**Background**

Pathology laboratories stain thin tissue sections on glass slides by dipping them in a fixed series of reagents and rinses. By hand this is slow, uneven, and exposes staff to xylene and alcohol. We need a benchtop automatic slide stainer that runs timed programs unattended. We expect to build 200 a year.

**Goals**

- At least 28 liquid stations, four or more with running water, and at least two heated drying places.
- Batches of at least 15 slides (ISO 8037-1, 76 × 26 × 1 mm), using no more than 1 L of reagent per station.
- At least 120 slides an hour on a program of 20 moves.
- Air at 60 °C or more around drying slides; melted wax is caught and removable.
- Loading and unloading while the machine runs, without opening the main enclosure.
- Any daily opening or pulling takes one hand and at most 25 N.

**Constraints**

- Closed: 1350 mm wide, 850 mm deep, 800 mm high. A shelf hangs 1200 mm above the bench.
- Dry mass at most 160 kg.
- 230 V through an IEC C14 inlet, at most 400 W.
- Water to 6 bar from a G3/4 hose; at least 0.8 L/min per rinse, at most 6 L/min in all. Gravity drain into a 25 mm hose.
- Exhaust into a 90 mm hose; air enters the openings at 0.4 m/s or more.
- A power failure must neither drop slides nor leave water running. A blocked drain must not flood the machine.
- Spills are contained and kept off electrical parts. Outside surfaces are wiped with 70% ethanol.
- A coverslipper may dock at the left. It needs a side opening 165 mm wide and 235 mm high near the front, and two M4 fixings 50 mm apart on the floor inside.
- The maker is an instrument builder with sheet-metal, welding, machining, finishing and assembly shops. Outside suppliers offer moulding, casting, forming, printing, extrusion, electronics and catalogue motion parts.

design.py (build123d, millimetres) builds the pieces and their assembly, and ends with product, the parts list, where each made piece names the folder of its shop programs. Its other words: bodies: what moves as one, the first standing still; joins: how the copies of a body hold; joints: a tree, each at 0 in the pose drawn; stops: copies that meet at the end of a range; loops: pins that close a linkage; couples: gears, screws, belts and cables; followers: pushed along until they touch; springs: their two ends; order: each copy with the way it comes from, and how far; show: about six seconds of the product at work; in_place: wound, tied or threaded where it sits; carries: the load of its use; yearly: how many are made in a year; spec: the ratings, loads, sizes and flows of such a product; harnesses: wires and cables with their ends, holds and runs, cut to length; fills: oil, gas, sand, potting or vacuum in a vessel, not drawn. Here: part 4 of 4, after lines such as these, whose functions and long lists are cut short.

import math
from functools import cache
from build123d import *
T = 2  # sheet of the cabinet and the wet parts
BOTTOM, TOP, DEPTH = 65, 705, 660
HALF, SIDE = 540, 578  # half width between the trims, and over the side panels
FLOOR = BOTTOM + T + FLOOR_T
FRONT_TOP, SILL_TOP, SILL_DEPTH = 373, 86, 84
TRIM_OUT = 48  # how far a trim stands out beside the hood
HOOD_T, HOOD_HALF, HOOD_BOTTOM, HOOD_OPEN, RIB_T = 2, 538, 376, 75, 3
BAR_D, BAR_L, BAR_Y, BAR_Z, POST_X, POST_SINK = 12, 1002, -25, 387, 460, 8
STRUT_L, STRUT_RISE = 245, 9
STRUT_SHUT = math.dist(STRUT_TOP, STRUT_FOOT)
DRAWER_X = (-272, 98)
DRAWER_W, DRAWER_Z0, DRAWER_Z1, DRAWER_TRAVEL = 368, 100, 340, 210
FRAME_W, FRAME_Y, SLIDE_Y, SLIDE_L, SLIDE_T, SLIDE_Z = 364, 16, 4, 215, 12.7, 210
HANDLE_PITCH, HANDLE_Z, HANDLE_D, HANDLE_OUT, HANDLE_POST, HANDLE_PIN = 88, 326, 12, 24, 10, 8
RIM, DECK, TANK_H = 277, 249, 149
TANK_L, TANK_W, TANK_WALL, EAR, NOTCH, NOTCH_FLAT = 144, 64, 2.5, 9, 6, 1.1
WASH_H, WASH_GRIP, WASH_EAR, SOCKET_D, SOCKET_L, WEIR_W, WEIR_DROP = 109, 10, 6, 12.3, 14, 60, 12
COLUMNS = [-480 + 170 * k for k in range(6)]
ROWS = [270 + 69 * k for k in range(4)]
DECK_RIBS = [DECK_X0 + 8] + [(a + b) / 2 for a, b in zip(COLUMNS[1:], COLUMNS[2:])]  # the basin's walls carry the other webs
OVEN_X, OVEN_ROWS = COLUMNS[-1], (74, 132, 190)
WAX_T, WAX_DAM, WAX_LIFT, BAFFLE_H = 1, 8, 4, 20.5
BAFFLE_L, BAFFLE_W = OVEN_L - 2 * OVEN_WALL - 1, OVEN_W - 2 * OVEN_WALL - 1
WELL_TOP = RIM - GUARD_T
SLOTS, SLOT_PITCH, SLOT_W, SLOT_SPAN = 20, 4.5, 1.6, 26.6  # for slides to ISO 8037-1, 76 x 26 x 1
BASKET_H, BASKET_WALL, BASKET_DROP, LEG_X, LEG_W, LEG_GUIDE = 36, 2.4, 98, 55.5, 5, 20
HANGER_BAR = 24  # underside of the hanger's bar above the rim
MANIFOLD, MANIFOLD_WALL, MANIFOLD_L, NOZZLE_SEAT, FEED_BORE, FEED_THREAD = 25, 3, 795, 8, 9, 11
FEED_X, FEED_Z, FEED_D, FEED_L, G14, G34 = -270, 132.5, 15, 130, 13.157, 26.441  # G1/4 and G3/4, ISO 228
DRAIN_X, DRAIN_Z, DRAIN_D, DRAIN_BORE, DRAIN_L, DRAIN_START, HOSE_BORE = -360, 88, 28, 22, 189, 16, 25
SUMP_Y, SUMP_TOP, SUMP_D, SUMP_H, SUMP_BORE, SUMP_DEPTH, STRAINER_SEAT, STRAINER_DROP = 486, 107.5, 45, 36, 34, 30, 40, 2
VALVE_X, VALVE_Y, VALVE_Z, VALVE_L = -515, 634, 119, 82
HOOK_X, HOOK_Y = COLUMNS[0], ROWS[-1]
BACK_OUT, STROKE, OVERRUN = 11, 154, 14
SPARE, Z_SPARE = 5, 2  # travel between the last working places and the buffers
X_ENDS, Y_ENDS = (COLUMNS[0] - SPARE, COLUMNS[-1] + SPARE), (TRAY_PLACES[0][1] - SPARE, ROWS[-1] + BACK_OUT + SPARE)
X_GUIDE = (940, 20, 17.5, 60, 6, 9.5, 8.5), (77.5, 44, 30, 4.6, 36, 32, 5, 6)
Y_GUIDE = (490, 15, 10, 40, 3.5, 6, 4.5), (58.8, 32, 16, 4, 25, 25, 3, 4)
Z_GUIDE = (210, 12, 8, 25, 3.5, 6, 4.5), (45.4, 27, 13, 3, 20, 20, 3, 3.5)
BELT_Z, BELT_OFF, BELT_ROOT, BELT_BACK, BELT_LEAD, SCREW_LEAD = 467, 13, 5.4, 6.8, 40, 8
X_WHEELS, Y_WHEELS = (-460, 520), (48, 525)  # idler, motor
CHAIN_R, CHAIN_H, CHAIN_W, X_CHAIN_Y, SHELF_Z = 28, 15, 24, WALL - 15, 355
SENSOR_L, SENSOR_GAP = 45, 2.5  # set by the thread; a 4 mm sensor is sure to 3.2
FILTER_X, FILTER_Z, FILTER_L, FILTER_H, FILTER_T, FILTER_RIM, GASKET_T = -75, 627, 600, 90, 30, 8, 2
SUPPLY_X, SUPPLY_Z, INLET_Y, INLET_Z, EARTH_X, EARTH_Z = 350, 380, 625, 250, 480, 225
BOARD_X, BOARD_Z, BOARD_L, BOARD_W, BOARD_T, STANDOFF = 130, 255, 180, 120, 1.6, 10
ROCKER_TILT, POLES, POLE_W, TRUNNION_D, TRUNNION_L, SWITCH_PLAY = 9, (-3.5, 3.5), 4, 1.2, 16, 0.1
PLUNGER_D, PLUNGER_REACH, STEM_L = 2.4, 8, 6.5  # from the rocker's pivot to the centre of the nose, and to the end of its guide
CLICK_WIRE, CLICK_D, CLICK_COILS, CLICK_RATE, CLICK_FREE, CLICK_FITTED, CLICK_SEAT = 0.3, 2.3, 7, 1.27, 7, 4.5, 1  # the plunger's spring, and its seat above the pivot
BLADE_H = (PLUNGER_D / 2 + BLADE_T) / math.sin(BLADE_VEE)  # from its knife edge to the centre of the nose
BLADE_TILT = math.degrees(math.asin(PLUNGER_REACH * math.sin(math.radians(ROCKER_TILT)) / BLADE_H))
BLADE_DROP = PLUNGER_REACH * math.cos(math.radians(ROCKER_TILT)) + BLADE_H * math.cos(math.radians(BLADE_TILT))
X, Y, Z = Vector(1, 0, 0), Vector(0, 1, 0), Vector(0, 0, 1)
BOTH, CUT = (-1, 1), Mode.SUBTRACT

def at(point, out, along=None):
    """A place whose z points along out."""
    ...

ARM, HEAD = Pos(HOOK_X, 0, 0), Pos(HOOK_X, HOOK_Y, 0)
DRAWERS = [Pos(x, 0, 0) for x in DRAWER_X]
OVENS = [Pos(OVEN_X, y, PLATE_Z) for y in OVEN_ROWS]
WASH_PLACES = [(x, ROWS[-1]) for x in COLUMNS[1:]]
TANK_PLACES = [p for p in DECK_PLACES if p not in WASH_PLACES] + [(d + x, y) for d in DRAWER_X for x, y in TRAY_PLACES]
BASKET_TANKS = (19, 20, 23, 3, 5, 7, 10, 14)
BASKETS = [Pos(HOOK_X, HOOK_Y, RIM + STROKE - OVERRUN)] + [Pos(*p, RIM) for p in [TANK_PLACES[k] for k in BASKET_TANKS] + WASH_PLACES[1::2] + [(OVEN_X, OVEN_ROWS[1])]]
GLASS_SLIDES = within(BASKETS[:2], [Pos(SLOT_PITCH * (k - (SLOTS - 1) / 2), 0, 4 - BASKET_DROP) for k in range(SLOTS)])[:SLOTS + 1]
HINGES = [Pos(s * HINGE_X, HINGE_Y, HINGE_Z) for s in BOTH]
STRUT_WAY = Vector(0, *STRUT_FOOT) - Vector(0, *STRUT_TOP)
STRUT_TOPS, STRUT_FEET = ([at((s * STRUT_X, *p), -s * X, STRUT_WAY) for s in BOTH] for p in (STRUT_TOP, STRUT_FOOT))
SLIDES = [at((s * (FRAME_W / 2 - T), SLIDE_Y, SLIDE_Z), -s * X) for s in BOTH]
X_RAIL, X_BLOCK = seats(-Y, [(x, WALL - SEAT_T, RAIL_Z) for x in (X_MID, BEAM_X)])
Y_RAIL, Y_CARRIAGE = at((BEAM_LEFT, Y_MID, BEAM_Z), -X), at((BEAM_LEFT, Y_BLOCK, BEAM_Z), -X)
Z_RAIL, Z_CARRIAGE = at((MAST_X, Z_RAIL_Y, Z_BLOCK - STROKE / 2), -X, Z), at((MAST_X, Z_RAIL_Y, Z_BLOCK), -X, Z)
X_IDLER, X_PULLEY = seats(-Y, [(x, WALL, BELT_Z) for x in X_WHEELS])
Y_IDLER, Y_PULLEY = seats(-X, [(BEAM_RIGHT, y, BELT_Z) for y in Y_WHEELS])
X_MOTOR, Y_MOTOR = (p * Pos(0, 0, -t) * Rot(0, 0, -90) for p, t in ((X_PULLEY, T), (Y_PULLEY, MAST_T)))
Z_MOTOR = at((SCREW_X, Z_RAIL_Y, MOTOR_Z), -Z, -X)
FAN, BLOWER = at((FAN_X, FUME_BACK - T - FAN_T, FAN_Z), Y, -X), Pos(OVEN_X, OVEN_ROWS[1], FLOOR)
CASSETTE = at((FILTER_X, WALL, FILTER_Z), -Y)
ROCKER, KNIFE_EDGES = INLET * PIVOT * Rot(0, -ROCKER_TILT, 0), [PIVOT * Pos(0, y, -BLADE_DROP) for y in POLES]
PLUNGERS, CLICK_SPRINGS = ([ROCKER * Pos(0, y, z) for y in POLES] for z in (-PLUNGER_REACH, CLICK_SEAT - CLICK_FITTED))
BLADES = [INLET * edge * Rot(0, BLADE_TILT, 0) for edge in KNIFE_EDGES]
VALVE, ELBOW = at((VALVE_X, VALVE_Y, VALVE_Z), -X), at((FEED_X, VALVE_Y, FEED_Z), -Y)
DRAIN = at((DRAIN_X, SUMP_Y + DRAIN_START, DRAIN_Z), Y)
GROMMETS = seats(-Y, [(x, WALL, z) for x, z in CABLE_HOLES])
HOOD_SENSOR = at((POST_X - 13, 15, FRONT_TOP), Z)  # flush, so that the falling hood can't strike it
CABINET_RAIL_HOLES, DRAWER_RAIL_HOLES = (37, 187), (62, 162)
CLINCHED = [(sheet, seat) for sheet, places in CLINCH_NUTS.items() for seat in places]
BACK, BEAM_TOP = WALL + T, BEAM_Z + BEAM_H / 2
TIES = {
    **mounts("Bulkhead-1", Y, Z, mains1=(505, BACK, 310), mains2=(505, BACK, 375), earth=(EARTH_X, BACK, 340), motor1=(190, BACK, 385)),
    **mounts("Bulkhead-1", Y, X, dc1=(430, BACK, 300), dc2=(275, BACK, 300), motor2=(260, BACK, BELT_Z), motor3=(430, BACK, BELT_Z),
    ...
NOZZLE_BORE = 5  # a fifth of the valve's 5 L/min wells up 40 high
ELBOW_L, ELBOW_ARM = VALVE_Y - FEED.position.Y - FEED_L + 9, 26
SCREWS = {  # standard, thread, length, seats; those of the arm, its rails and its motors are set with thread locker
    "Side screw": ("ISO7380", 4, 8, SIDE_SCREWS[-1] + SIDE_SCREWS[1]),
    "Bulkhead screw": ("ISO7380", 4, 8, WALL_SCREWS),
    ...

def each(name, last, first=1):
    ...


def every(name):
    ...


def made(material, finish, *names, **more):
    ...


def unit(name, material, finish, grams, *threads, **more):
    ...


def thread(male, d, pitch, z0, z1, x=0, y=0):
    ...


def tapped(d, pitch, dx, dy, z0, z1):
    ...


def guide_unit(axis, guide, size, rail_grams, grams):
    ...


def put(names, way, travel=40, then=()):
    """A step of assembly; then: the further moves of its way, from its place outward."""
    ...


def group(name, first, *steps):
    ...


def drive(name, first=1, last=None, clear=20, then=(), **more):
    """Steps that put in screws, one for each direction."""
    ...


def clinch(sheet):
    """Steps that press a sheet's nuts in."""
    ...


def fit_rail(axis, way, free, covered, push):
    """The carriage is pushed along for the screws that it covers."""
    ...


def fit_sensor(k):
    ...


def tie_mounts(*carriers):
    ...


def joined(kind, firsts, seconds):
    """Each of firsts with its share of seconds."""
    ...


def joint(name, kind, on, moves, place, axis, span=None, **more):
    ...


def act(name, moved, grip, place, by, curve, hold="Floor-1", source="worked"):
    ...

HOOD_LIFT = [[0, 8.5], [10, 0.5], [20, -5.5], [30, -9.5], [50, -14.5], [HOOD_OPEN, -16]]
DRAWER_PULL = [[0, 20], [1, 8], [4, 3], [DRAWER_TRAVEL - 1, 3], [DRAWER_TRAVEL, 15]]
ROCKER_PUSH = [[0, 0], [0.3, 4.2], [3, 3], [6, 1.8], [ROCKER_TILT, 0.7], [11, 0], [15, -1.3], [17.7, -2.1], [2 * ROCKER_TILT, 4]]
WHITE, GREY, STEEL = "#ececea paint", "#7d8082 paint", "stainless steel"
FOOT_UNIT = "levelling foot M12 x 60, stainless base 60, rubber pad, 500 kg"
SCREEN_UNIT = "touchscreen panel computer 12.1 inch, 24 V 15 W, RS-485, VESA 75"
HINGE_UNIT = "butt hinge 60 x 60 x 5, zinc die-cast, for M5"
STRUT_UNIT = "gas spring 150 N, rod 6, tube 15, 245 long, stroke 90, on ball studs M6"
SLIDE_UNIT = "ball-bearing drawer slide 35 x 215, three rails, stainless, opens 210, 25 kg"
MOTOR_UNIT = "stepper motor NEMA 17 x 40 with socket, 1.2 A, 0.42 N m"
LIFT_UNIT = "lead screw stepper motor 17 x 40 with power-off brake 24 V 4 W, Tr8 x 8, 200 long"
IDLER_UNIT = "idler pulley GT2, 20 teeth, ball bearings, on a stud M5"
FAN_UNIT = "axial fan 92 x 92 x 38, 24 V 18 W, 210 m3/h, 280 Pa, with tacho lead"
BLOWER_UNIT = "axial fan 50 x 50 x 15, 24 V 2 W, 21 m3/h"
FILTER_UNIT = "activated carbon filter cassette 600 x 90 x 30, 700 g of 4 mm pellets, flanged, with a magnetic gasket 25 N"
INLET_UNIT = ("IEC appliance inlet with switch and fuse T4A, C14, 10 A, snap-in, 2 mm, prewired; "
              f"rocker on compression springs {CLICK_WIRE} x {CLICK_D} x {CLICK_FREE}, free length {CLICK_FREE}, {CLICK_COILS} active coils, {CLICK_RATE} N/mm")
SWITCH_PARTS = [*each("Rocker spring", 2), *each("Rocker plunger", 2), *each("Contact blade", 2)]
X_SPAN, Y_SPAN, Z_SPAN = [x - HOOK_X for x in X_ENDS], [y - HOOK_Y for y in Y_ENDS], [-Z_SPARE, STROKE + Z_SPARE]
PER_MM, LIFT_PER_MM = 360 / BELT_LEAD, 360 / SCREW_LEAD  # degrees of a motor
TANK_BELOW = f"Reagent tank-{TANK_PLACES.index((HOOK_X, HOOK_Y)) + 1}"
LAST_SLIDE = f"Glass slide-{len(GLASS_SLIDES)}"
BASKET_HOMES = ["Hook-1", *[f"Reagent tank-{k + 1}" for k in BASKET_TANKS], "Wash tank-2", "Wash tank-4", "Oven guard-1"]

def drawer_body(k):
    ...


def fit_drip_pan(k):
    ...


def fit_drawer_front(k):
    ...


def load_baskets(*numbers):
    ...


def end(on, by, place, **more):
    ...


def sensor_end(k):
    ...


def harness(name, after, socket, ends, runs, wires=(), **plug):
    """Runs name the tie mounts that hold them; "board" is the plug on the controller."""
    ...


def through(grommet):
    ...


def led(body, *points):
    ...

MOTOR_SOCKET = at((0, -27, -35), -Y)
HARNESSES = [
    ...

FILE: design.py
    harness("Arm", "Sensor-3", "J3",
            {"Y_MOTOR": end("Motor-2", "JST PH 6", ARM * Y_MOTOR * MOTOR_SOCKET), "Z_MOTOR": end("Lift motor-1", "JST PH 6", HEAD * Z_MOTOR * MOTOR_SOCKET),
             "BRAKE": end("Lift motor-1", "lead", HEAD * Z_MOTOR * at((0, -21.15, -52), -Y), pitch=1.6), "Y_HOME": sensor_end(2), "Z_HOME": sensor_end(3)},
            [["board", 188, (106, BACK + 48, 340), *through(GROMMETS[0]), (85, X_CHAIN_Y - 3, 368), "shelf"], {"via": ["shelf", 582, *led(ARM, (50, X_CHAIN_Y, 392)), "saddle"], "chain": True},
             ["saddle", 72, *led(ARM, (122, X_CHAIN_Y, 421), (132, 558, 425)), "arm1", 158, *led(ARM, (106, 468, 455), (94, 452, 502)), "arm2", 142, "arm3", 108, *led(ARM, (90, 250, 528), (76, 262, 540)), "beam"],
             ["arm1", 85, *led(ARM, (122, 482, 450)), "Y_MOTOR"], ["arm1", 118, *led(ARM, (136, 492, 452), (128, 486, 482)), "Y_HOME"],
             {"via": ["beam", 375, "mast"], "chain": True}, ["mast", 98, *led(HEAD, (60, -6, 594), (28, -6, 594)), "Z_MOTOR"],
             ["mast", 102, *led(HEAD, (60, -6, 599), (24, 0, 610)), "BRAKE"], ["mast", 118, *led(HEAD, (62, -10, 586), (42, -30, 550)), "Z_HOME"]], fitted_in_place=True),
]

product = {
    "name": "Automatic tissue slide stainer",
    "yearly": 200,
    "pieces": {
        **made("steel DC01", WHITE, "Left panel", "Right panel", "Front post", "Roof", "Rear cover", "Drawer front", "Strut bracket", "Hood stop", "Valve bracket"),
        **made("steel DC01", WHITE, "Front panel", threads=[thread(False, 8, 1, FRONT_TOP, FRONT_TOP - T, *tuple(HOOD_SENSOR.position)[:2])]),
        **made("mild steel S235", WHITE, "Screen mount", "Hinge plate"),
        **made("steel DC01", GREY, "Floor", "Dock plate", "Sill", "Drawer frame", "Bulkhead", "Chain shelf", "Filter holder",
               "Fume box", "Splash wall", "Oven back", "Oven front"),
        **made("mild steel S235", GREY, "Foot plate", "Bearer", "Rail beam", "Rail seat", "Duct"),
        **made("cast polyurethane", "#b4b6ba paint", "Left trim", "Right trim"),
        **made("aluminium 6061-T6", "#4b4d55 paint", "Hood"),
        **made("stainless steel 304", STEEL, "Left hood bracket", "Right hood bracket", "Hood rib", "Hood striker", "Pull bar", "Bar post", "Oven stand",
               "Air baffle", "Wax tray", "Saddle", "Mast", "Tow plate", "Motor plate", "Idler plate"),
        **made("stainless steel 316", STEEL, "Deck", "Deck rib", "Basin", "Basin end", "Basin dam", "Sump", "Strainer", "Drawer tray",
               "Manifold", "Manifold cap", "Nozzle", "Drain pipe", "Hook", "Hanger"),
        **made("stainless steel 316", STEEL, "Feed pipe", threads=[thread(True, G14, 1.337, FEED_L, FEED_L - FEED_THREAD)]),
        **made("brass C360", "chrome", "Handle post"),
        **made("aluminium 6061-T6", "#4b4d55 paint", "Handle bar"),
        **made("aluminium 6061-T6", "aluminium", "Beam", "Hot plate", "Oven well"),
        **made("PBT-GF30", "#efeee8 plastic", "Reagent tank"),  # it doesn't swell in xylene, and bears acid alcohol
        **made("PP", "#26282c plastic", "Wash tank"),
        **made("PBT-GF30", "#55585e plastic", "Basket"),
        **made("HDPE", "#26282c plastic", "Drip pan"),
        **made("phenolic laminate", "#4a3426 plastic", "Oven guard"),
        **made("PEEK", "#c2b091 plastic", "Oven spacer"),
        **made("FR4", "green plastic", "Controller board"),
        **{name: {"bought": f"{standard} {'M' * (standard != 'TAPPING')}{d}x{length}", "finish": STEEL} for name, (standard, d, length, _) in SCREWS.items()},
        **{name: {"bought": size, "finish": STEEL} for name, size in {
            "Foot nut": "ISO4035 M12", "Ball stud nut": "ISO7040 M6", "Earth nut": "ISO4032 M4", "Idler nut": "ISO4032 M5",
            "Lock nut": "ISO4035 M8x1", "Level nut": "ISO4035 M12x1", "Standoff": f"STANDOFF M3x{STANDOFF}", "Clinch nut": "CLINCH M4",
            "Shelf nut": "CLINCH M3", "Catch nut": "ISO4032 M4", "Lug nut": "ISO10511 M4",
            "Fan nut": "ISO10511 M3", "Fan washer": "ISO7089 M3", "Saddle washer": "ISO7089 M5"}.items()},
        "Hood nut": {"bought": "CLINCH M5", "material": "hardened stainless steel A286", "finish": STEEL},  # the kind for stainless sheet, to 90 HRB
        "Tray nut": unit("flange nut M4, smooth, stainless", "stainless steel 304", STEEL, 1.5, thread(False, 4, 0.7, 0, 4.6)),
        "Hood washer": unit("large washer 5.3 x 15 x 1, stainless", "stainless steel 304", STEEL, 1.2),
        "Hood pad": {"bought": "FOOT 10x3"},
        "O-ring": {"bought": "ORING 9x2", "material": "rubber FKM"},
        "Foot": unit(FOOT_UNIT, "stainless steel 304", STEEL, 330, thread(True, 12, 1.75, 39, 100)),
        "Foot pad": unit(FOOT_UNIT, "rubber NBR", "black rubber", 30),
        "Touchscreen": unit(SCREEN_UNIT, "aluminium", "aluminium", 1300, *tapped(4, 0.7, 75, 75, 0, 8)),
        "Touchscreen glass": unit(SCREEN_UNIT, "glass", "#030303 plastic", 450),
        "Fixed leaf": unit(HINGE_UNIT, "zinc die-cast", "black paint", 80),
        "Moving leaf": unit(HINGE_UNIT, "zinc die-cast", "black paint", 65),
        "Ball stud": unit(STRUT_UNIT, "zinc steel", "zinc steel", 6, thread(True, 6, 1, 0, -10)),
        "Gas spring tube": unit(STRUT_UNIT, "mild steel S235", "black paint", 66),
        "Gas spring rod": unit(STRUT_UNIT, "steel C35", "chrome", 34),
        **dict.fromkeys(["Weld stud", "Earth stud"], unit("weld stud M4 x 10, ISO 13918 PT, steel 4.8, copper plated", "mild steel", "copper", 1, thread(True, 4, 0.7, 1, 10))),
        "Cabinet rail": unit(SLIDE_UNIT, "stainless steel 304", STEEL, 140),
        "Drawer rail": unit(SLIDE_UNIT, "stainless steel 304", STEEL, 70, *[thread(False, 4, 0.7, SLIDE_T, SLIDE_T - 2, x) for x in DRAWER_RAIL_HOLES]),
        "Catch magnet": unit("deep pot magnet 8 x 14, stud M4, 15 N", "neodymium magnet in a steel pot", "nickel", 6, thread(True, 4, 0.7, 0, -6)),
        "Water valve": unit("water solenoid valve 2/2, closed at rest, 24 V 6 W, inlet G3/4, push-in outlet 10, 10 bar, with flow regulator 5 L/min and check valve", "PA6-GF30", "white plastic", 140,
                            thread(True, G34, 1.814, VALVE_L - 14, VALVE_L)),
        "Inlet cap": unit("push-on dust cap for a G3/4 thread", "LDPE", "#a4a7ac plastic", 2),
        "Feed elbow": unit("push-in elbow, female G1/4, 10 mm tube, swivelling, 16 bar, stainless", "stainless steel 316", STEEL, 70, thread(False, G14, 1.337, ELBOW_L, ELBOW_L - FEED_THREAD)),
        "Level sensor": unit("optical liquid level sensor M12 x 1, stainless with a glass prism, PNP 24 V", "stainless steel 316", STEEL, 22, thread(True, 12, 1, 0, -20)),
        "Level seal": unit("flat seal 12 x 18 x 1.2, FKM", "rubber FKM", "black rubber", 0.3),
        "Glass slide": unit("microscope slide 76 x 26 x 1, ISO 8037-1", "glass", "clear", 4.9, prop=True),
        "Heater": unit("heating cartridge 24 V 70 W, 6 x 130, cold end 10, with leads", "stainless steel 304", STEEL, 16),
        "Thermal cutout": unit("bimetal thermal cut-out 110 C, opens when hot, 10 A, hermetically sealed, stud M4", "stainless steel 304", STEEL, 9, thread(True, 4, 0.7, 0, -6)),
        "Thermistor": unit("NTC temperature sensor 10 k, screw-in M4", "stainless steel 304", STEEL, 3, thread(True, 4, 0.7, 0, -6)),
        **guide_unit("X", X_GUIDE, "20, standard", 2080, 300),
        **guide_unit("Y", Y_GUIDE, "miniature 15, long", 520, 92),
        **guide_unit("Z", Z_GUIDE, "miniature 12, long", 130, 54),
        "Buffer": unit("rubber buffer 10 x 10, stud M3", "rubber NBR", "black rubber", 2, thread(True, 3, 0.5, 0, -5)),
        "Motor": unit(MOTOR_UNIT, "laminated steel", "black paint", 280, *tapped(3, 0.5, 31, 31, 0, -4.5)),
        "Motor shaft": unit(MOTOR_UNIT, "stainless steel 303", "ground steel", 8),
        "Lift motor": unit(LIFT_UNIT, "laminated steel", "black paint", 430, *tapped(3, 0.5, 31, 31, 0, -4.5)),
        "Lead screw": unit(LIFT_UNIT, "stainless steel 304", STEEL, 75, thread(True, 8, 2, 3, 200)),
        "Lead nut": unit(LIFT_UNIT, "brass", "brass", 14, thread(False, 8, 2, -10, 5), *[thread(False, 3, 0.5, 0, 3.5, 0, s * 8) for s in BOTH]),
        "Pulley": unit("timing pulley GT2, 20 teeth, bore 5, tapped M3", "aluminium 6061", "aluminium", 6, {"male": False, "d": 3, "pitch": 0.5, "from": [-8, 0, 5], "to": [-2.5, 0, 5]}),
        "Idler": unit(IDLER_UNIT, "aluminium 6061", "aluminium", 5),
        "Idler stud": unit(IDLER_UNIT, "stainless steel 303", STEEL, 9, thread(True, 5, 0.8, 0, -10)),
        **{f"{axis} belt": unit(f"timing belt round-tooth 2 mm, 6 wide, endless, {2 * (b - a) + BELT_LEAD} long", "rubber", "black rubber", round((b - a) / 65), flexible=True)
           for axis, (a, b) in (("X", X_WHEELS), ("Y", Y_WHEELS))},

        "Belt clamp": unit("toothed clamp plate for GT2 belt, 20 x 20, M3", "stainless steel 304", STEEL, 9, *[thread(False, 3, 0.5, 0, 3, 0, s * 6) for s in BOTH]),
        "X drag chain": unit("drag chain 10 x 15 inside, R 28, travel 860", "pa6 glass filled", "black plastic", 110),
        "Y drag chain": unit("drag chain 10 x 15 inside, R 28, travel 430", "pa6 glass filled", "black plastic", 70),
        "Sensor": unit("inductive sensor M8 x 45, long range 4 mm on all metals, PNP 24 V, with cable", "stainless steel 303", STEEL, 12, thread(True, 8, 1, 0, -SENSOR_L)),
        "Fan": unit(FAN_UNIT, "pbt, glass-filled", "black plastic", 110),
        "Fan rotor": unit(FAN_UNIT, "pbt, glass-filled", "dark grey plastic", 70),
        "Oven fan": unit(BLOWER_UNIT, "pbt, glass-filled", "black plastic", 17),
        "Oven fan rotor": unit(BLOWER_UNIT, "pbt, glass-filled", "dark grey plastic", 11),
        "Carbon filter": unit(FILTER_UNIT, "PA6", "dark grey plastic", 950),
        "Filter gasket": unit(FILTER_UNIT, "ferrite magnet strip", "black plastic", 60),
        "Power supply": unit("enclosed power supply 24 V 350 W, 14.6 A, 215 x 115 x 30", "aluminium", "aluminium", 760, *tapped(4, 0.7, 150, 50, 0, 4)),
        "Mains inlet": unit(INLET_UNIT, "pa6", "black plastic", 27),
        "Rocker": unit(INLET_UNIT, "pc", "green plastic", 1.5),
        "Rocker spring": unit(INLET_UNIT, "stainless spring steel 301", STEEL, 0.03),
        "Rocker plunger": unit(INLET_UNIT, "PA6 V0", "white plastic", 0.03),
        "Contact blade": unit(INLET_UNIT, "brass C260", "brass", 0.5),
        "Grommet": unit("quick-fit rubber grommet with a tapered lip, 14 x 10, 2 mm panel", "rubber", "black rubber", 0.9, flexible=True),
        "Tie mount": unit("cable tie mount 19 x 19, nylon, self-adhesive", "PA6", "black plastic", 0.7),
    },
    "bodies": {
        "frame": ["Floor-1"],
        "hood": ["Hood-1", "Left hood bracket-1", "Right hood bracket-1", "Pull bar-1", *every("Hood screw"), *each("Hinge screw", 8, 5), *each("Hood nut", 8), *every("Bar screw"), *each("Hood washer", 4),
                 *[f"{n}-{k}" for n in ("Hood rib", "Hood striker", "Bar post", "Moving leaf") for k in (1, 2)], *each("Ball stud", 4, 3), *each("Ball stud nut", 4, 3)],
        **{f"strut {part} {k}": [f"Gas spring {part}-{k}"] for part in ("rod", "tube") for k in (1, 2)},
        "load drawer": drawer_body(1),
        "unload drawer": drawer_body(2),
        "arm": ["X carriage-1", "Saddle-1", "Beam-1", "Motor plate-1", "Idler plate-1", "Y rail-1", "Motor-2", "Idler stud-2", "Idler nut-2", "Y belt-1", "Belt clamp-1",
                *tie_mounts("Motor-2", "Beam-1"), "Y drag chain-1", "Sensor-2", "Lock nut-2", *each("Buffer", 4, 3), *every("Y rail screw"), *every("Saddle screw"), *every("Beam screw"), *every("Plate screw"),
                *each("Saddle washer", 4), *each("Flange screw", 8, 5), *each("Clamp screw", 2), *each("Chain screw", 4, 3)],
        "head": ["Y carriage-1", "Mast-1", "Tow plate-1", "Z rail-1", "Lift motor-1", "Belt clamp-2", "Sensor-3", "Lock nut-3", *each("Buffer", 6, 5), *every("Z rail screw"), *every("Mast screw"),
                 *each("Flange screw", 12, 9), *each("Clamp screw", 4, 3)],
        "hook": ["Z carriage-1", "Hook-1", "Lead nut-1", *every("Hook screw")],
        "carried basket": ["Hanger-1", "Basket-1", *each("Glass slide", SLOTS)],
        "x shaft": ["Motor shaft-1", "Pulley-1", "Pulley screw-1"], "y shaft": ["Motor shaft-2", "Pulley-2", "Pulley screw-2"], "lead screw": ["Lead screw-1"],
        "x idler": ["Idler-1"], "y idler": ["Idler-2"], "fan rotor": ["Fan rotor-1"], "oven fan rotor": ["Oven fan rotor-1"], "rocker": ["Rocker-1", *each("Rocker spring", 2)],
        **{f"{part.lower()} {k}": [f"{part}-{k}"] for part in ("Rocker plunger", "Contact blade") for k in (1, 2)},
        "loaded basket": ["Basket-2"], "hanger": ["Hanger-2"], "slide": [LAST_SLIDE],
        "reagent tank": ["Reagent tank-5"], "wash tank": ["Wash tank-1"], "filter": ["Carbon filter-1", "Filter gasket-1"],
        "wax tray": ["Air baffle-1", "Wax tray-1"], "drip pan": ["Drip pan-2"], "inlet cap": ["Inlet cap-1"],
    },
    "joins": [
        *joined("weld", "Floor-1", [*each("Foot plate", 4), *each("Bearer", 2), *each("Drawer frame", 2), "Sill-1", "Dock plate-1", "Oven back-1"]),  # MIG stitches
        *joined("weld", "Bulkhead-1", ["Rail beam-1", "Rail seat-1", "Chain shelf-1", "Filter holder-1", "Splash wall-1"]),  # stitch and spot welds
        *joined("weld", "Front panel-1", [*each("Front post", 2), "Screen mount-1"]),
        *joined("weld", ["Left panel-1", "Right panel-1", "Fume box-1"], [*each("Strut bracket", 2), "Duct-1"]),
        *joined("weld", ["Left panel-1", "Right panel-1"], each("Hood stop", 2)), *joined("weld", "Roof-1", each("Hinge plate", 2)),
        *joined("weld", each("Drawer front", 2), each("Weld stud", 4)), *joined("weld", each("Earth stud", 3), ["Bulkhead-1", "Right panel-1", "Rear cover-1"]),
        ["Valve bracket-1", "Left panel-1", "weld"], *joined("weld", "Deck-1", each("Deck rib", len(DECK_RIBS))),
        *joined("weld", "Manifold-1", [*each("Manifold cap", 2), *each("Nozzle", 5), "Feed pipe-1"]),  # TIG, as are the other welds below; those of manifold, basin and wax trays run all round
        *joined("weld", "Basin-1", [*each("Basin end", 2), "Basin dam-1", "Sump-1", "Feed pipe-1"]), ["Drain pipe-1", "Sump-1", "weld"], ["Manifold cap-2", "Basin end-2", "weld"],
        *joined("weld", each("Hot plate", 3), each("Oven well", 3)), *joined("weld", each("Air baffle", 3), each("Wax tray", 3)),
        *joined("weld", each("Hood rib", 2), ["Left hood bracket-1", "Hood striker-1", "Right hood bracket-1", "Hood striker-2"]),
        *joined("glue", "Front panel-1", each("Hood pad", 2)),
        *joined("press", "Bulkhead-1", each("Standoff", 6)), *joined("press", "Chain shelf-1", each("Shelf nut", 2)),  # clinched: the sheet flows into a knurl and undercut
        *joined("press", ["Left hood bracket-1", "Right hood bracket-1"], each("Hood nut", 8)),
        *[[f"Clinch nut-{k}", sheet, "press"] for k, (sheet, _) in enumerate(CLINCHED, 1)],
        *joined("snap", ["Bulkhead-1"] * 3 + ["Front panel-1", "Splash wall-1", "Fume box-1", "Oven back-1"], each("Grommet", 7)), ["Mains inlet-1", "Right panel-1", "snap"],
        *joined("snap", each("Basket", 12), each("Hanger", 12)),
        ["Tow plate-1", "Mast-1", "weld"], ["Touchscreen glass-1", "Touchscreen-1", "glue"], ["Filter gasket-1", "Carbon filter-1", "glue"],
        *[[f"Tie mount-{k}", on, "glue"] for k, (on, _) in enumerate(TIES.values(), 1)],
        *joined("rests", "Deck-1", [*each("Reagent tank", 4), *each("Reagent tank", 19, 6), *each("Wash tank", 5, 2)]),
        *joined("rests", each("Hot plate", 3, 2), each("Air baffle", 3, 2)), ["Drip pan-1", "Floor-1", "rests"], ["Strainer-1", "Sump-1", "rests"],
        *joined("rests", each("Drawer tray", 2), each("Reagent tank", 27, 20)),
        *joined("rests", BASKET_HOMES[2:], each("Hanger", 12, 3)),
        *joined("rests", "Basket-1", each("Glass slide", SLOTS)),
    ],
    "joints": [
        joint("hood", "hinge", "frame", "hood", HINGES[0], -X, [0, HOOD_OPEN]),
        *[j for k, place in enumerate(STRUT_FEET, 1) for j in (
            joint(f"strut swing {k}", "hinge", "frame", f"strut rod {k}", place * Pos(0, 0, STRUT_RISE), X),
            joint(f"strut stroke {k}", "slide", f"strut rod {k}", f"strut tube {k}", place * Pos(0, 0, STRUT_RISE), -STRUT_WAY.normalized(), [0, STRUT_L - STRUT_SHUT]))],
        joint("load drawer", "slide", "frame", "load drawer", DRAWERS[0] * SLIDES[0], -Y, [0, DRAWER_TRAVEL]),
        joint("unload drawer", "slide", "frame", "unload drawer", DRAWERS[1] * SLIDES[0], -Y, [0, DRAWER_TRAVEL]),
        joint("x motor", "hinge", "frame", "x shaft", X_MOTOR, -Y, [v * PER_MM for v in X_SPAN]),
        joint("x idler", "hinge", "frame", "x idler", X_IDLER, -Y),
        joint("x", "slide", "frame", "arm", ARM * X_BLOCK, X, X_SPAN),
        joint("y motor", "hinge", "arm", "y shaft", ARM * Y_MOTOR, X, [v * PER_MM for v in Y_SPAN]),
        joint("y idler", "hinge", "arm", "y idler", ARM * Y_IDLER, X),
        joint("y", "slide", "arm", "head", HEAD * Y_CARRIAGE, Y, Y_SPAN),
        joint("lift motor", "hinge", "head", "lead screw", HEAD * Z_MOTOR, Z, [v * LIFT_PER_MM for v in Z_SPAN], holds_by=["Lift motor-1", "Lead screw-1"]),
        joint("z", "slide", "head", "hook", HEAD * Z_CARRIAGE, -Z, Z_SPAN),
        joint("carried basket", "slide", "hook", "carried basket", BASKETS[0], Z, [0, OVERRUN + Z_SPARE], lifts_off=True),
        joint("fan", "hinge", "frame", "fan rotor", FAN, Y),
        joint("oven fan", "hinge", "frame", "oven fan rotor", BLOWER, Z),
        joint("power switch", "hinge", "frame", "rocker", ROCKER, Z, [0, 2 * ROCKER_TILT]),
        *[j for k, (plunger, blade) in enumerate(zip(PLUNGERS, BLADES), 1) for j in (
            joint(f"rocker plunger {k}", "slide", "rocker", f"rocker plunger {k}", plunger, ROCKER.z_axis.direction, [0, PLUNGER_REACH + BLADE_H - BLADE_DROP]),
            joint(f"contact blade {k}", "hinge", "frame", f"contact blade {k}", blade, -Z, [0, 2 * BLADE_TILT]))],
        joint("basket", "slide", "load drawer", "loaded basket", BASKETS[1], Z, [0, 110], comes_out=True, holds_by="hand", after={"load drawer": DRAWER_TRAVEL}),
        joint("hanger", "slide", "loaded basket", "hanger", BASKETS[1], Z, [0, LEG_GUIDE + 5], comes_out=True, holds_by=["Hanger-2", "Basket-2"], after={"load drawer": DRAWER_TRAVEL, "basket": 110}),
        joint("slide", "slide", "loaded basket", "slide", GLASS_SLIDES[-1], Z, [0, BASKET_H - 1], loose=True, after={"load drawer": DRAWER_TRAVEL, "basket": 110, "hanger": LEG_GUIDE + 5}),  # 3 above its slot
        joint("reagent tank", "slide", "frame", "reagent tank", Pos(*TANK_PLACES[4], RIM), Z, [0, 160], loose=True, after={"hood": HOOD_OPEN}),
        joint("wash tank", "slide", "frame", "wash tank", Pos(*WASH_PLACES[0], RIM), Z, [0, 130], lifts_off=True, after={"hood": HOOD_OPEN}),  # then forward over the other tanks
        joint("wax tray", "slide", "frame", "wax tray", OVENS[0], Z, [0, 130], loose=True, after={"hood": HOOD_OPEN}),
        joint("drip pan", "slide", "frame", "drip pan", DRAWERS[1] * Pos(0, 155, FLOOR), Z, [0, 220], loose=True, after={"hood": HOOD_OPEN, "unload drawer": DRAWER_TRAVEL}),
        joint("filter", "slide", "frame", "filter", CASSETTE, -Y, [0, FILTER_T + 10], comes_out=True, after={"hood": HOOD_OPEN}),
        joint("inlet cap", "slide", "frame", "inlet cap", VALVE * Pos(0, 0, VALVE_L), -X, [0, 25], loose=True),  # pulled off for the laboratory's hose
    ],
    "stops": [
        {"joint": "hood", "at": 0, "between": ["Hood striker-1", "Hood pad-1"]},
        {"joint": "hood", "at": HOOD_OPEN, "between": ["Left hood bracket-1", "Hood stop-1"]},
        *[{"joint": "power switch", "at": end, "between": ["Contact blade-1", "Mains inlet-1"]} for end in (0, 2 * ROCKER_TILT)],
        *[stop for k, name in ((1, "load drawer"), (2, "unload drawer")) for stop in (
            {"joint": name, "at": 0, "between": [f"Drawer front-{k}", f"Catch magnet-{k}"]},
            {"joint": name, "at": DRAWER_TRAVEL, "between": [f"Drawer rail-{2 * k}", f"Cabinet rail-{2 * k}"]})],
        *[{"joint": axis.lower(), "at": end, "between": [f"{axis} carriage-1", f"Buffer-{k}"]}
          for k, (axis, end) in enumerate(zip("XXYYZZ", [*X_SPAN, *Y_SPAN, *Z_SPAN[::-1]]), 1)],
    ],
    "springs": [{"copy": f"Gas spring rod-{k}", "from": ["frame", (foot * Pos(0, 0, STRUT_RISE)).position], "to": ["hood", (top * Pos(0, 0, STRUT_RISE)).position]}
                for k, (foot, top) in enumerate(zip(STRUT_FEET, STRUT_TOPS), 1)]
    + [{"copy": f"Rocker spring-{k}", "from": [f"rocker plunger {k}", place.position], "to": ["rocker", (place * Pos(0, 0, CLICK_FITTED)).position]} for k, place in enumerate(CLICK_SPRINGS, 1)],
    "loops": [{"between": [f"strut tube {k}", "hood"], "at": (place * Pos(0, 0, STRUT_RISE)).position, "axis": X} for k, place in enumerate(STRUT_TOPS, 1)]
    + [{"between": [f"rocker plunger {k}", f"contact blade {k}"], "at": place.position, "axis": Z} for k, place in enumerate(PLUNGERS, 1)],  # its spring keeps each nose in its vee
    "couples": [
        *[couple for k, axis in ((1, "x"), (2, "y")) for couple in (
            {"follows": f"{axis} idler", "drive": f"{axis} motor", "between": [f"Idler-{k}", f"Pulley-{k}"], "belt": f"{axis.upper()} belt-1"},
            {"follows": axis, "drive": f"{axis} motor", "ratio": 1 / PER_MM, "between": [f"Belt clamp-{k}", f"Pulley-{k}"], "belt": f"{axis.upper()} belt-1"})],
        {"follows": "z", "drive": "lift motor", "ratio": 1 / LIFT_PER_MM, "starts": 4, "between": ["Lead nut-1", "Lead screw-1"]},
    ],
    "followers": [{"joint": "carried basket", "between": ["Hanger-1", TANK_BELOW], "toward": -1}],
    "order": [
        {"put": ["Floor-1"]}, *clinch("Floor-1"), put([*each("Foot plate", 4), *each("Bearer", 2), "Sill-1", "Dock plate-1", "Oven back-1"], Z),
        *[step for k, frame in enumerate(each("Drawer frame", 2), 1) for step in (group(f"drawer frame {k}", frame, *clinch(frame)), put(f"@drawer frame {k}", Z, 200))],
        *[step for k in range(1, 5) for step in (group(f"foot {k}", [f"Foot-{k}", f"Foot pad-{k}"], put(f"Foot nut-{k}", Z, 50)), put(f"@foot {k}", -Z))],
        *[put([f"Cabinet rail-{k}", f"Drawer rail-{k}"], Z, 60) for k in range(1, 5)], *drive("Runner screw"),
        put(each("Catch magnet", 2), -Y), put(each("Catch nut", 2), Y), *fit_sensor(5), *fit_sensor(6),
        put(tie_mounts("Sill-1", "Bearer-1", "Bearer-2"), Z, 200), put(tie_mounts("Floor-1"), Z, 40, [-20 * X, 200 * Z]),
        put("Grommet-7", Y), put(["Oven fan-1", "Oven fan rotor-1"], Z), *drive("Oven fan screw"),
        put(each("Drawer tray", 2), Z, 80), *drive("Tray screw"),
        group("manifold", "Manifold-1", put("Manifold cap-1", -X), put("Manifold cap-2", X), put("Feed pipe-1", Y), put(each("Nozzle", 5), Z)),
        group("sump", "Sump-1", put("Drain pipe-1", Y)),
        group("basin", "Basin-1", put("@sump", -Z), put("@manifold", -Y, 110, [170 * Z]), put("Basin dam-1", Z, 150), put("Basin end-1", -X), put("Basin end-2", X),
              put(each("O-ring", 5), Z), put("Feed elbow-1", Y), put("Strainer-1", Z, 160),
              put("Level seal-1", -Y), put("Level sensor-1", -Y), put("Level nut-1", Y)),
        put("@basin", Z, 280),
        group("head", "Mast-1", put("Tow plate-1", -Z), *fit_rail("Z", -X, (1, 6), (7, 8), -100 * Z), put(each("Buffer", 6, 5), -X)),
        group("arm", "Beam-1", put("Saddle-1", Y), *drive("Beam screw"), *fit_rail("Y", -X, (1, 10), (11, 12), -100 * Y),
              put(["Motor plate-1", "Idler plate-1"], X), *drive("Plate screw"), put(["Idler stud-2", "Idler-2"], -X), put("Idler nut-2", X),
              put("Y drag chain-1", Z), *drive("Chain screw", 3, 4), put(tie_mounts("Beam-1"), X)),
        group("chain shelf", "Chain shelf-1", put(each("Shelf nut", 2), -Z)),
        group("fume box", "Fume box-1", put("Duct-1", Y), put("Grommet-6", -Z), put(["Fan-1", "Fan rotor-1"], -Y, 70), *drive("Fan screw"),
              put(each("Fan washer", 4), -Y), put(each("Fan nut", 4), -Y)),
        group("bulkhead", "Bulkhead-1", *clinch("Bulkhead-1"), put(each("Standoff", 6), -Y), put(["Rail beam-1", "Earth stud-1", "Filter holder-1", "Splash wall-1"], Y),
              put("@chain shelf", -Y), put("Rail seat-1", -Y), put("Grommet-5", Z),
              put(each("Grommet", 3), -Y), put(tie_mounts("Bulkhead-1", "Rail beam-1"), Y), put(tie_mounts("Chain shelf-1"), Z), *drive("Earth screw"), put("Earth nut-1", Y),
              put("Power supply-1", Y), *drive("Supply screw"), put("Controller board-1", Y), *drive("Board screw"),
              put("@fume box", Y, 70), *drive("Fume box screw"),
              *fit_rail("X", -Y, (3, 16), (1, 2), 100 * X), put(each("Buffer", 2), -Y),
              put(["Motor-1", "Motor shaft-1"], Y), *drive("Flange screw", 1, 4), put("Pulley-1", -Y), *drive("Pulley screw", 1, 1),
              put(["Idler stud-1", "Idler-1"], -Y), put("Idler nut-1", Y),
              *fit_sensor(1), put("X drag chain-1", -Y), *drive("Chain screw", 1, 2), {"put": ["X belt-1"], "in_place": "wound"}),  # both belts are looped over their slackened idlers
        put("@bulkhead", Z, 280), *drive("Bulkhead screw", then=[-40 * Y]), group("deck", "Deck-1", put(each("Deck rib", len(DECK_RIBS)), -Z)),
        put("@deck", Z, 55, [-80 * Y]), *drive("Deck screw"), put(["Carbon filter-1", "Filter gasket-1"], -Y, 60),
        put([*each("Reagent tank", 19), *each("Wash tank", 5)], Z, 170), *load_baskets(*range(5, 12)),  # the arm is lined up on them
        put("@arm", -Y, 60), put(each("Saddle washer", 4), -Y, 10), *drive("Saddle screw", 1, 2, clear=8), *drive("Saddle screw", 3, clear=8), put("Belt clamp-1", X, 90), *drive("Clamp screw", 1, 2), put(each("Buffer", 4, 3), -X), *fit_sensor(2),
        put(["Motor-2", "Motor shaft-2"], X), *drive("Flange screw", 5, 8), put("Pulley-2", -X), *drive("Pulley screw", 2), put(tie_mounts("Motor-2"), X),
        put("@head", -X, 60), *drive("Mast screw"), {"put": ["Y belt-1"], "in_place": "wound"}, put("Belt clamp-2", -Y, 60, [40 * X]), *drive("Clamp screw", 3, 4),
        put("Hook-1", -X, 80), *drive("Hook screw", 1, 4), put(["Lift motor-1", "Lead screw-1", "Lead nut-1"], Z, 220), *drive("Flange screw", 9, 12, clear=6),
        *drive("Hook screw", 5, 6), put("Lock nut-3", -X), put("Sensor-3", -Y, 45),
        group("basket 1", "Basket-1", put(each("Glass slide", SLOTS), Z), put("Hanger-1", Z)), put("@basket 1", Z, 12, [-100 * Y, -100 * X]),
        group("left side", "Left panel-1", *clinch("Left panel-1"), put(["Strut bracket-1", "Hood stop-1", "Valve bracket-1"], X)), put("@left side", -X, 60),
        put("Water valve-1", Y, 2.5, [50 * X, 80 * Y]), *drive("Valve screw", 1, 1, clear=4, then=[50 * Z, 30 * X, 60 * Y]), *drive("Valve screw", 2, clear=4, then=[30 * X, 60 * Y]), put("Inlet cap-1", -X),
        group("right side", "Right panel-1", *clinch("Right panel-1"), put(["Strut bracket-2", "Hood stop-2", "Earth stud-2"], -X), put(["Mains inlet-1", "Rocker-1", *SWITCH_PARTS], X)), put("@right side", X, 60), *drive("Side screw"),
        group("front", "Front panel-1", put(each("Front post", 2), Y), put("Screen mount-1", -Y), put("Grommet-4", -Y), put(tie_mounts("Front panel-1"), Y),
              put(each("Hood pad", 2), Z), *fit_sensor(4)),
        put("@front", -Y, 60), *drive("Front screw"), put(["Touchscreen-1", "Touchscreen glass-1"], -Y), *drive("Screen screw", clear=30, then=[250 * Z]), fit_drip_pan(1), fit_drip_pan(2),
        group("ovens", "Oven stand-1", put(each("Oven spacer", 6), Z),
              *[step for k in (1, 2, 3) for step in (
                  group(f"oven {k}", f"Hot plate-{k}", put(f"Oven well-{k}", Z), put([f"Heater-{k}", f"Thermal cutout-{k}", f"Thermistor-{k}"], X), *drive("Set screw", k, k)),
                  put(f"@oven {k}", Z, 130))], *drive("Oven screw")),
        put("@ovens", Z, 320), *drive("Stand screw"), put("Oven front-1", Z, 320), put("Oven guard-1", Z, 120), *drive("Guard screw"),
        *[step for k in (1, 2, 3) for step in (group(f"wax tray {k}", f"Air baffle-{k}", put(f"Wax tray-{k}", -Z)), put(f"@wax tray {k}", Z, 230))],
        put(each("Lug nut", 2), Y), put("Lug nut-3", -X), *fit_drawer_front(1), *fit_drawer_front(2),
        put(each("Reagent tank", 23, 20), Z, 170, [120 * X]), put(each("Reagent tank", 27, 24), Z, 170), *load_baskets(3, 4, 12),
        group("basket 2", "Basket-2", put(LAST_SLIDE, Z), put("Hanger-2", Z)), put("@basket 2", Z, 140, [120 * X]),
        group("roof", "Roof-1", *clinch("Roof-1"), put(each("Hinge plate", 2), -Z)), put("@roof", Z), *drive("Roof screw"), put("Left trim-1", -X, 60), put("Right trim-1", X, 60),
        *[step for k in range(1, 10) for step in drive("Trim screw", k, k, clear=45, then=[30 * Y])], *drive("Trim screw", 10, clear=15, then=[40 * Z, 30 * Y, 260 * Z]),
        *[step for k, s, side in ((1, -1, "Left"), (2, 1, "Right")) for step in (
            group(f"hood bracket {k}", f"{side} hood bracket-1", put(each("Hood nut", 4 * k, 4 * k - 3), -Z), put(f"Hood rib-{k}", s * X), put(f"Hood striker-{k}", -s * X)),
            group(f"strut {k}", [f"Gas spring tube-{k}", f"Gas spring rod-{k}", f"Ball stud-{k}", f"Ball stud-{k + 2}"],
                  put(f"@hood bracket {k}", s * X, 160), put(f"Ball stud nut-{k + 2}", s * X)),
            put(f"@strut {k}", -s * X, 11, [-100 * Y]), put(f"Ball stud nut-{k}", s * X, 12, [STRUT_WAY / 2, -s * 80 * X]))],
        *drive("Bar screw"),  # they stand loose in the strikers, and are drawn up once the hood can be lifted
        put("Hood-1", -Y, 450), put(each("Bar post", 2), -Y), put("Pull bar-1", -Y),
        *[put([f"Fixed leaf-{k}", f"Moving leaf-{k}"], Z) for k in (1, 2)], put(each("Hood washer", 4), Z), *drive("Hood screw"), *drive("Hinge screw"),
        group("rear cover", "Rear cover-1", put("Earth stud-3", -Y), put("Lug nut-4", -Y)), put("@rear cover", Y, 60), *drive("Rear screw"),  # the lug goes under its nut while the cover is held close
    ],
    "show": [
        {"move": {"load drawer": DRAWER_TRAVEL, "hood": HOOD_OPEN}, "seconds": 1.2},
        {"move": {"load drawer": 0, "x motor": (COLUMNS[3] - HOOK_X) * PER_MM, "y motor": (ROWS[1] - HOOK_Y) * PER_MM}, "seconds": 1.4},
        {"move": {"lift motor": (STROKE - OVERRUN) * LIFT_PER_MM}, "seconds": 1.1},
        {"move": {"lift motor": 0}, "seconds": 1.1},
        {"move": {"x motor": 0, "y motor": 0, "hood": 0}, "seconds": 1.4},
    ],
    "harnesses": HARNESSES,
    "carries": [{"on": ["Deck-1"], "newtons": 220}, {"on": ["Drawer tray-1"], "newtons": 45}, {"on": ["Hook-1"], "newtons": 5}],
    "fills": [{"in": "Reagent tank-5", "of": "water", "litres": 0.85}],
    "spec": {
        "size": [2 * (HALF + TRIM_OUT) + 10, None, TOP + 12], "grams": 138000, "volts": 230, "watts": 340, "bar": 6, "range_c": [15, 95],
        "mates": [["Basket-1", "slide slot"], ["Glass slide-1", "slide"], ["Water valve-1", "G3/4"], ["Front panel-1", "VESA 75"], ["Motor plate-1", "NEMA 17"]],
        "wetted": ["Reagent tank-1", "Wash tank-1", "Basket-1", "Hanger-1", "Basin-1", "Nozzle-1"], "meets": ["water", "ethanol", "xylene"],
        "hot": {heater: 95 for heater in each("Heater", 3)},  # that of the plates; the cartridges in them run hotter
        "flows": [{"of": "water", "bar": 6, "in": [VALVE_X - VALVE_L + 6, VALVE_Y, VALVE_Z], "out": [*WASH_PLACES[0], RIM - WASH_H], "bore": NOZZLE_BORE},
                  {"of": "water", "bar": 0, "in": [DRAIN_X, SUMP_Y, DRAIN_Z + 2], "out": (DRAIN * Pos(0, 0, DRAIN_L - 5)).position, "bore": 20}],
        "work": [{"drive": "x motor", "by": "motor", "out": "x", "travel": X_ENDS[1] - X_ENDS[0], "newtons": 15, "rated": 300},
                 {"drive": "y motor", "by": "motor", "out": "y", "travel": Y_ENDS[1] - Y_ENDS[0], "newtons": 10, "rated": 300},
                 {"drive": "lift motor", "by": "motor", "out": "z", "travel": Z_SPAN[1] - Z_SPAN[0], "newtons": 10, "rated": 300}],
        "loads": [{"in": "Manifold-1", "bar": 6}],  # only if the nozzles block
        "acts": [
            act("hood open", "hood", "Pull bar-1", (0, BAR_Y, BAR_Z), each("Gas spring tube", 2), HOOD_LIFT),
            act("lift the full tank by both ends", "reagent tank", "Reagent tank-5", (COLUMNS[4] + TANK_L / 2, ROWS[0], RIM - 14), [], [[0, 11], [160, 11]]),
            act("wash tank off its nozzle", "wash tank", "Wash tank-1", (COLUMNS[1] + TANK_L / 2 + 3, ROWS[-1], RIM - WASH_GRIP), [["Wash tank-1", "O-ring-1"]],
                [[0, 1.3], [0.5, 22], [4, 15], [7, 1.3], [130, 1.3]], source="guessed"),
            act("lift", "wax tray", "Air baffle-1", (OVEN_X + BAFFLE_L / 2 - WAX_T, OVEN_ROWS[0], WELL_TOP - 6), [], [[0, 1.2], [130, 1.2]]),
            act("filter out", "filter", "Carbon filter-1", (CASSETTE * Pos(0, 0, 14)).position, ["Filter gasket-1"], [[0, 28], [1, 9], [3, 3], [FILTER_T + 10, 3]]),
            act("hood shut", "hood", "Pull bar-1", (0, BAR_Y, BAR_Z), each("Gas spring tube", 2), [[angle, -force] for angle, force in HOOD_LIFT[::-1]]),
            act("key press", "power switch", "Rocker-1", (SIDE + 5.8, INLET_Y + 7, INLET_Z + 14), [*each("Rocker spring", 2), *[[f"Rocker plunger-{k}", f"Contact blade-{k}"] for k in (1, 2)]], ROCKER_PUSH),
            act("drawer", "load drawer", "Handle bar-1", (DRAWER_X[0], -HANDLE_OUT, HANDLE_Z), ["Catch magnet-1", ["Drawer rail-1", "Cabinet rail-1"]], DRAWER_PULL),
            act("lift", "basket", "Hanger-2", (*TANK_PLACES[BASKET_TANKS[0]], RIM + HANGER_BAR + 3), [], [[0, 0.8], [110, 0.8]]),
            act("unclip the hanger", "hanger", "Hanger-2", (*TANK_PLACES[BASKET_TANKS[0]], RIM + HANGER_BAR + 3), [["Hanger-2", "Basket-2"]],
                [[0, 0.4], [0.6, 22], [1, 5], [3, 5], [5, 0.4], [LEG_GUIDE + 5, 0.4]], hold="Basket-2"),
            act("thin pick", "slide", LAST_SLIDE, (GLASS_SLIDES[-1] * Pos(0, 0, 70)).position, [], [[0, 0.05], [BASKET_H - 1, 0.05]], hold="Basket-2"),
            act("drawer", "unload drawer", "Handle bar-2", (DRAWER_X[1], -HANDLE_OUT, HANDLE_Z), ["Catch magnet-2", ["Drawer rail-3", "Cabinet rail-3"]], DRAWER_PULL),
        ],
    },
}
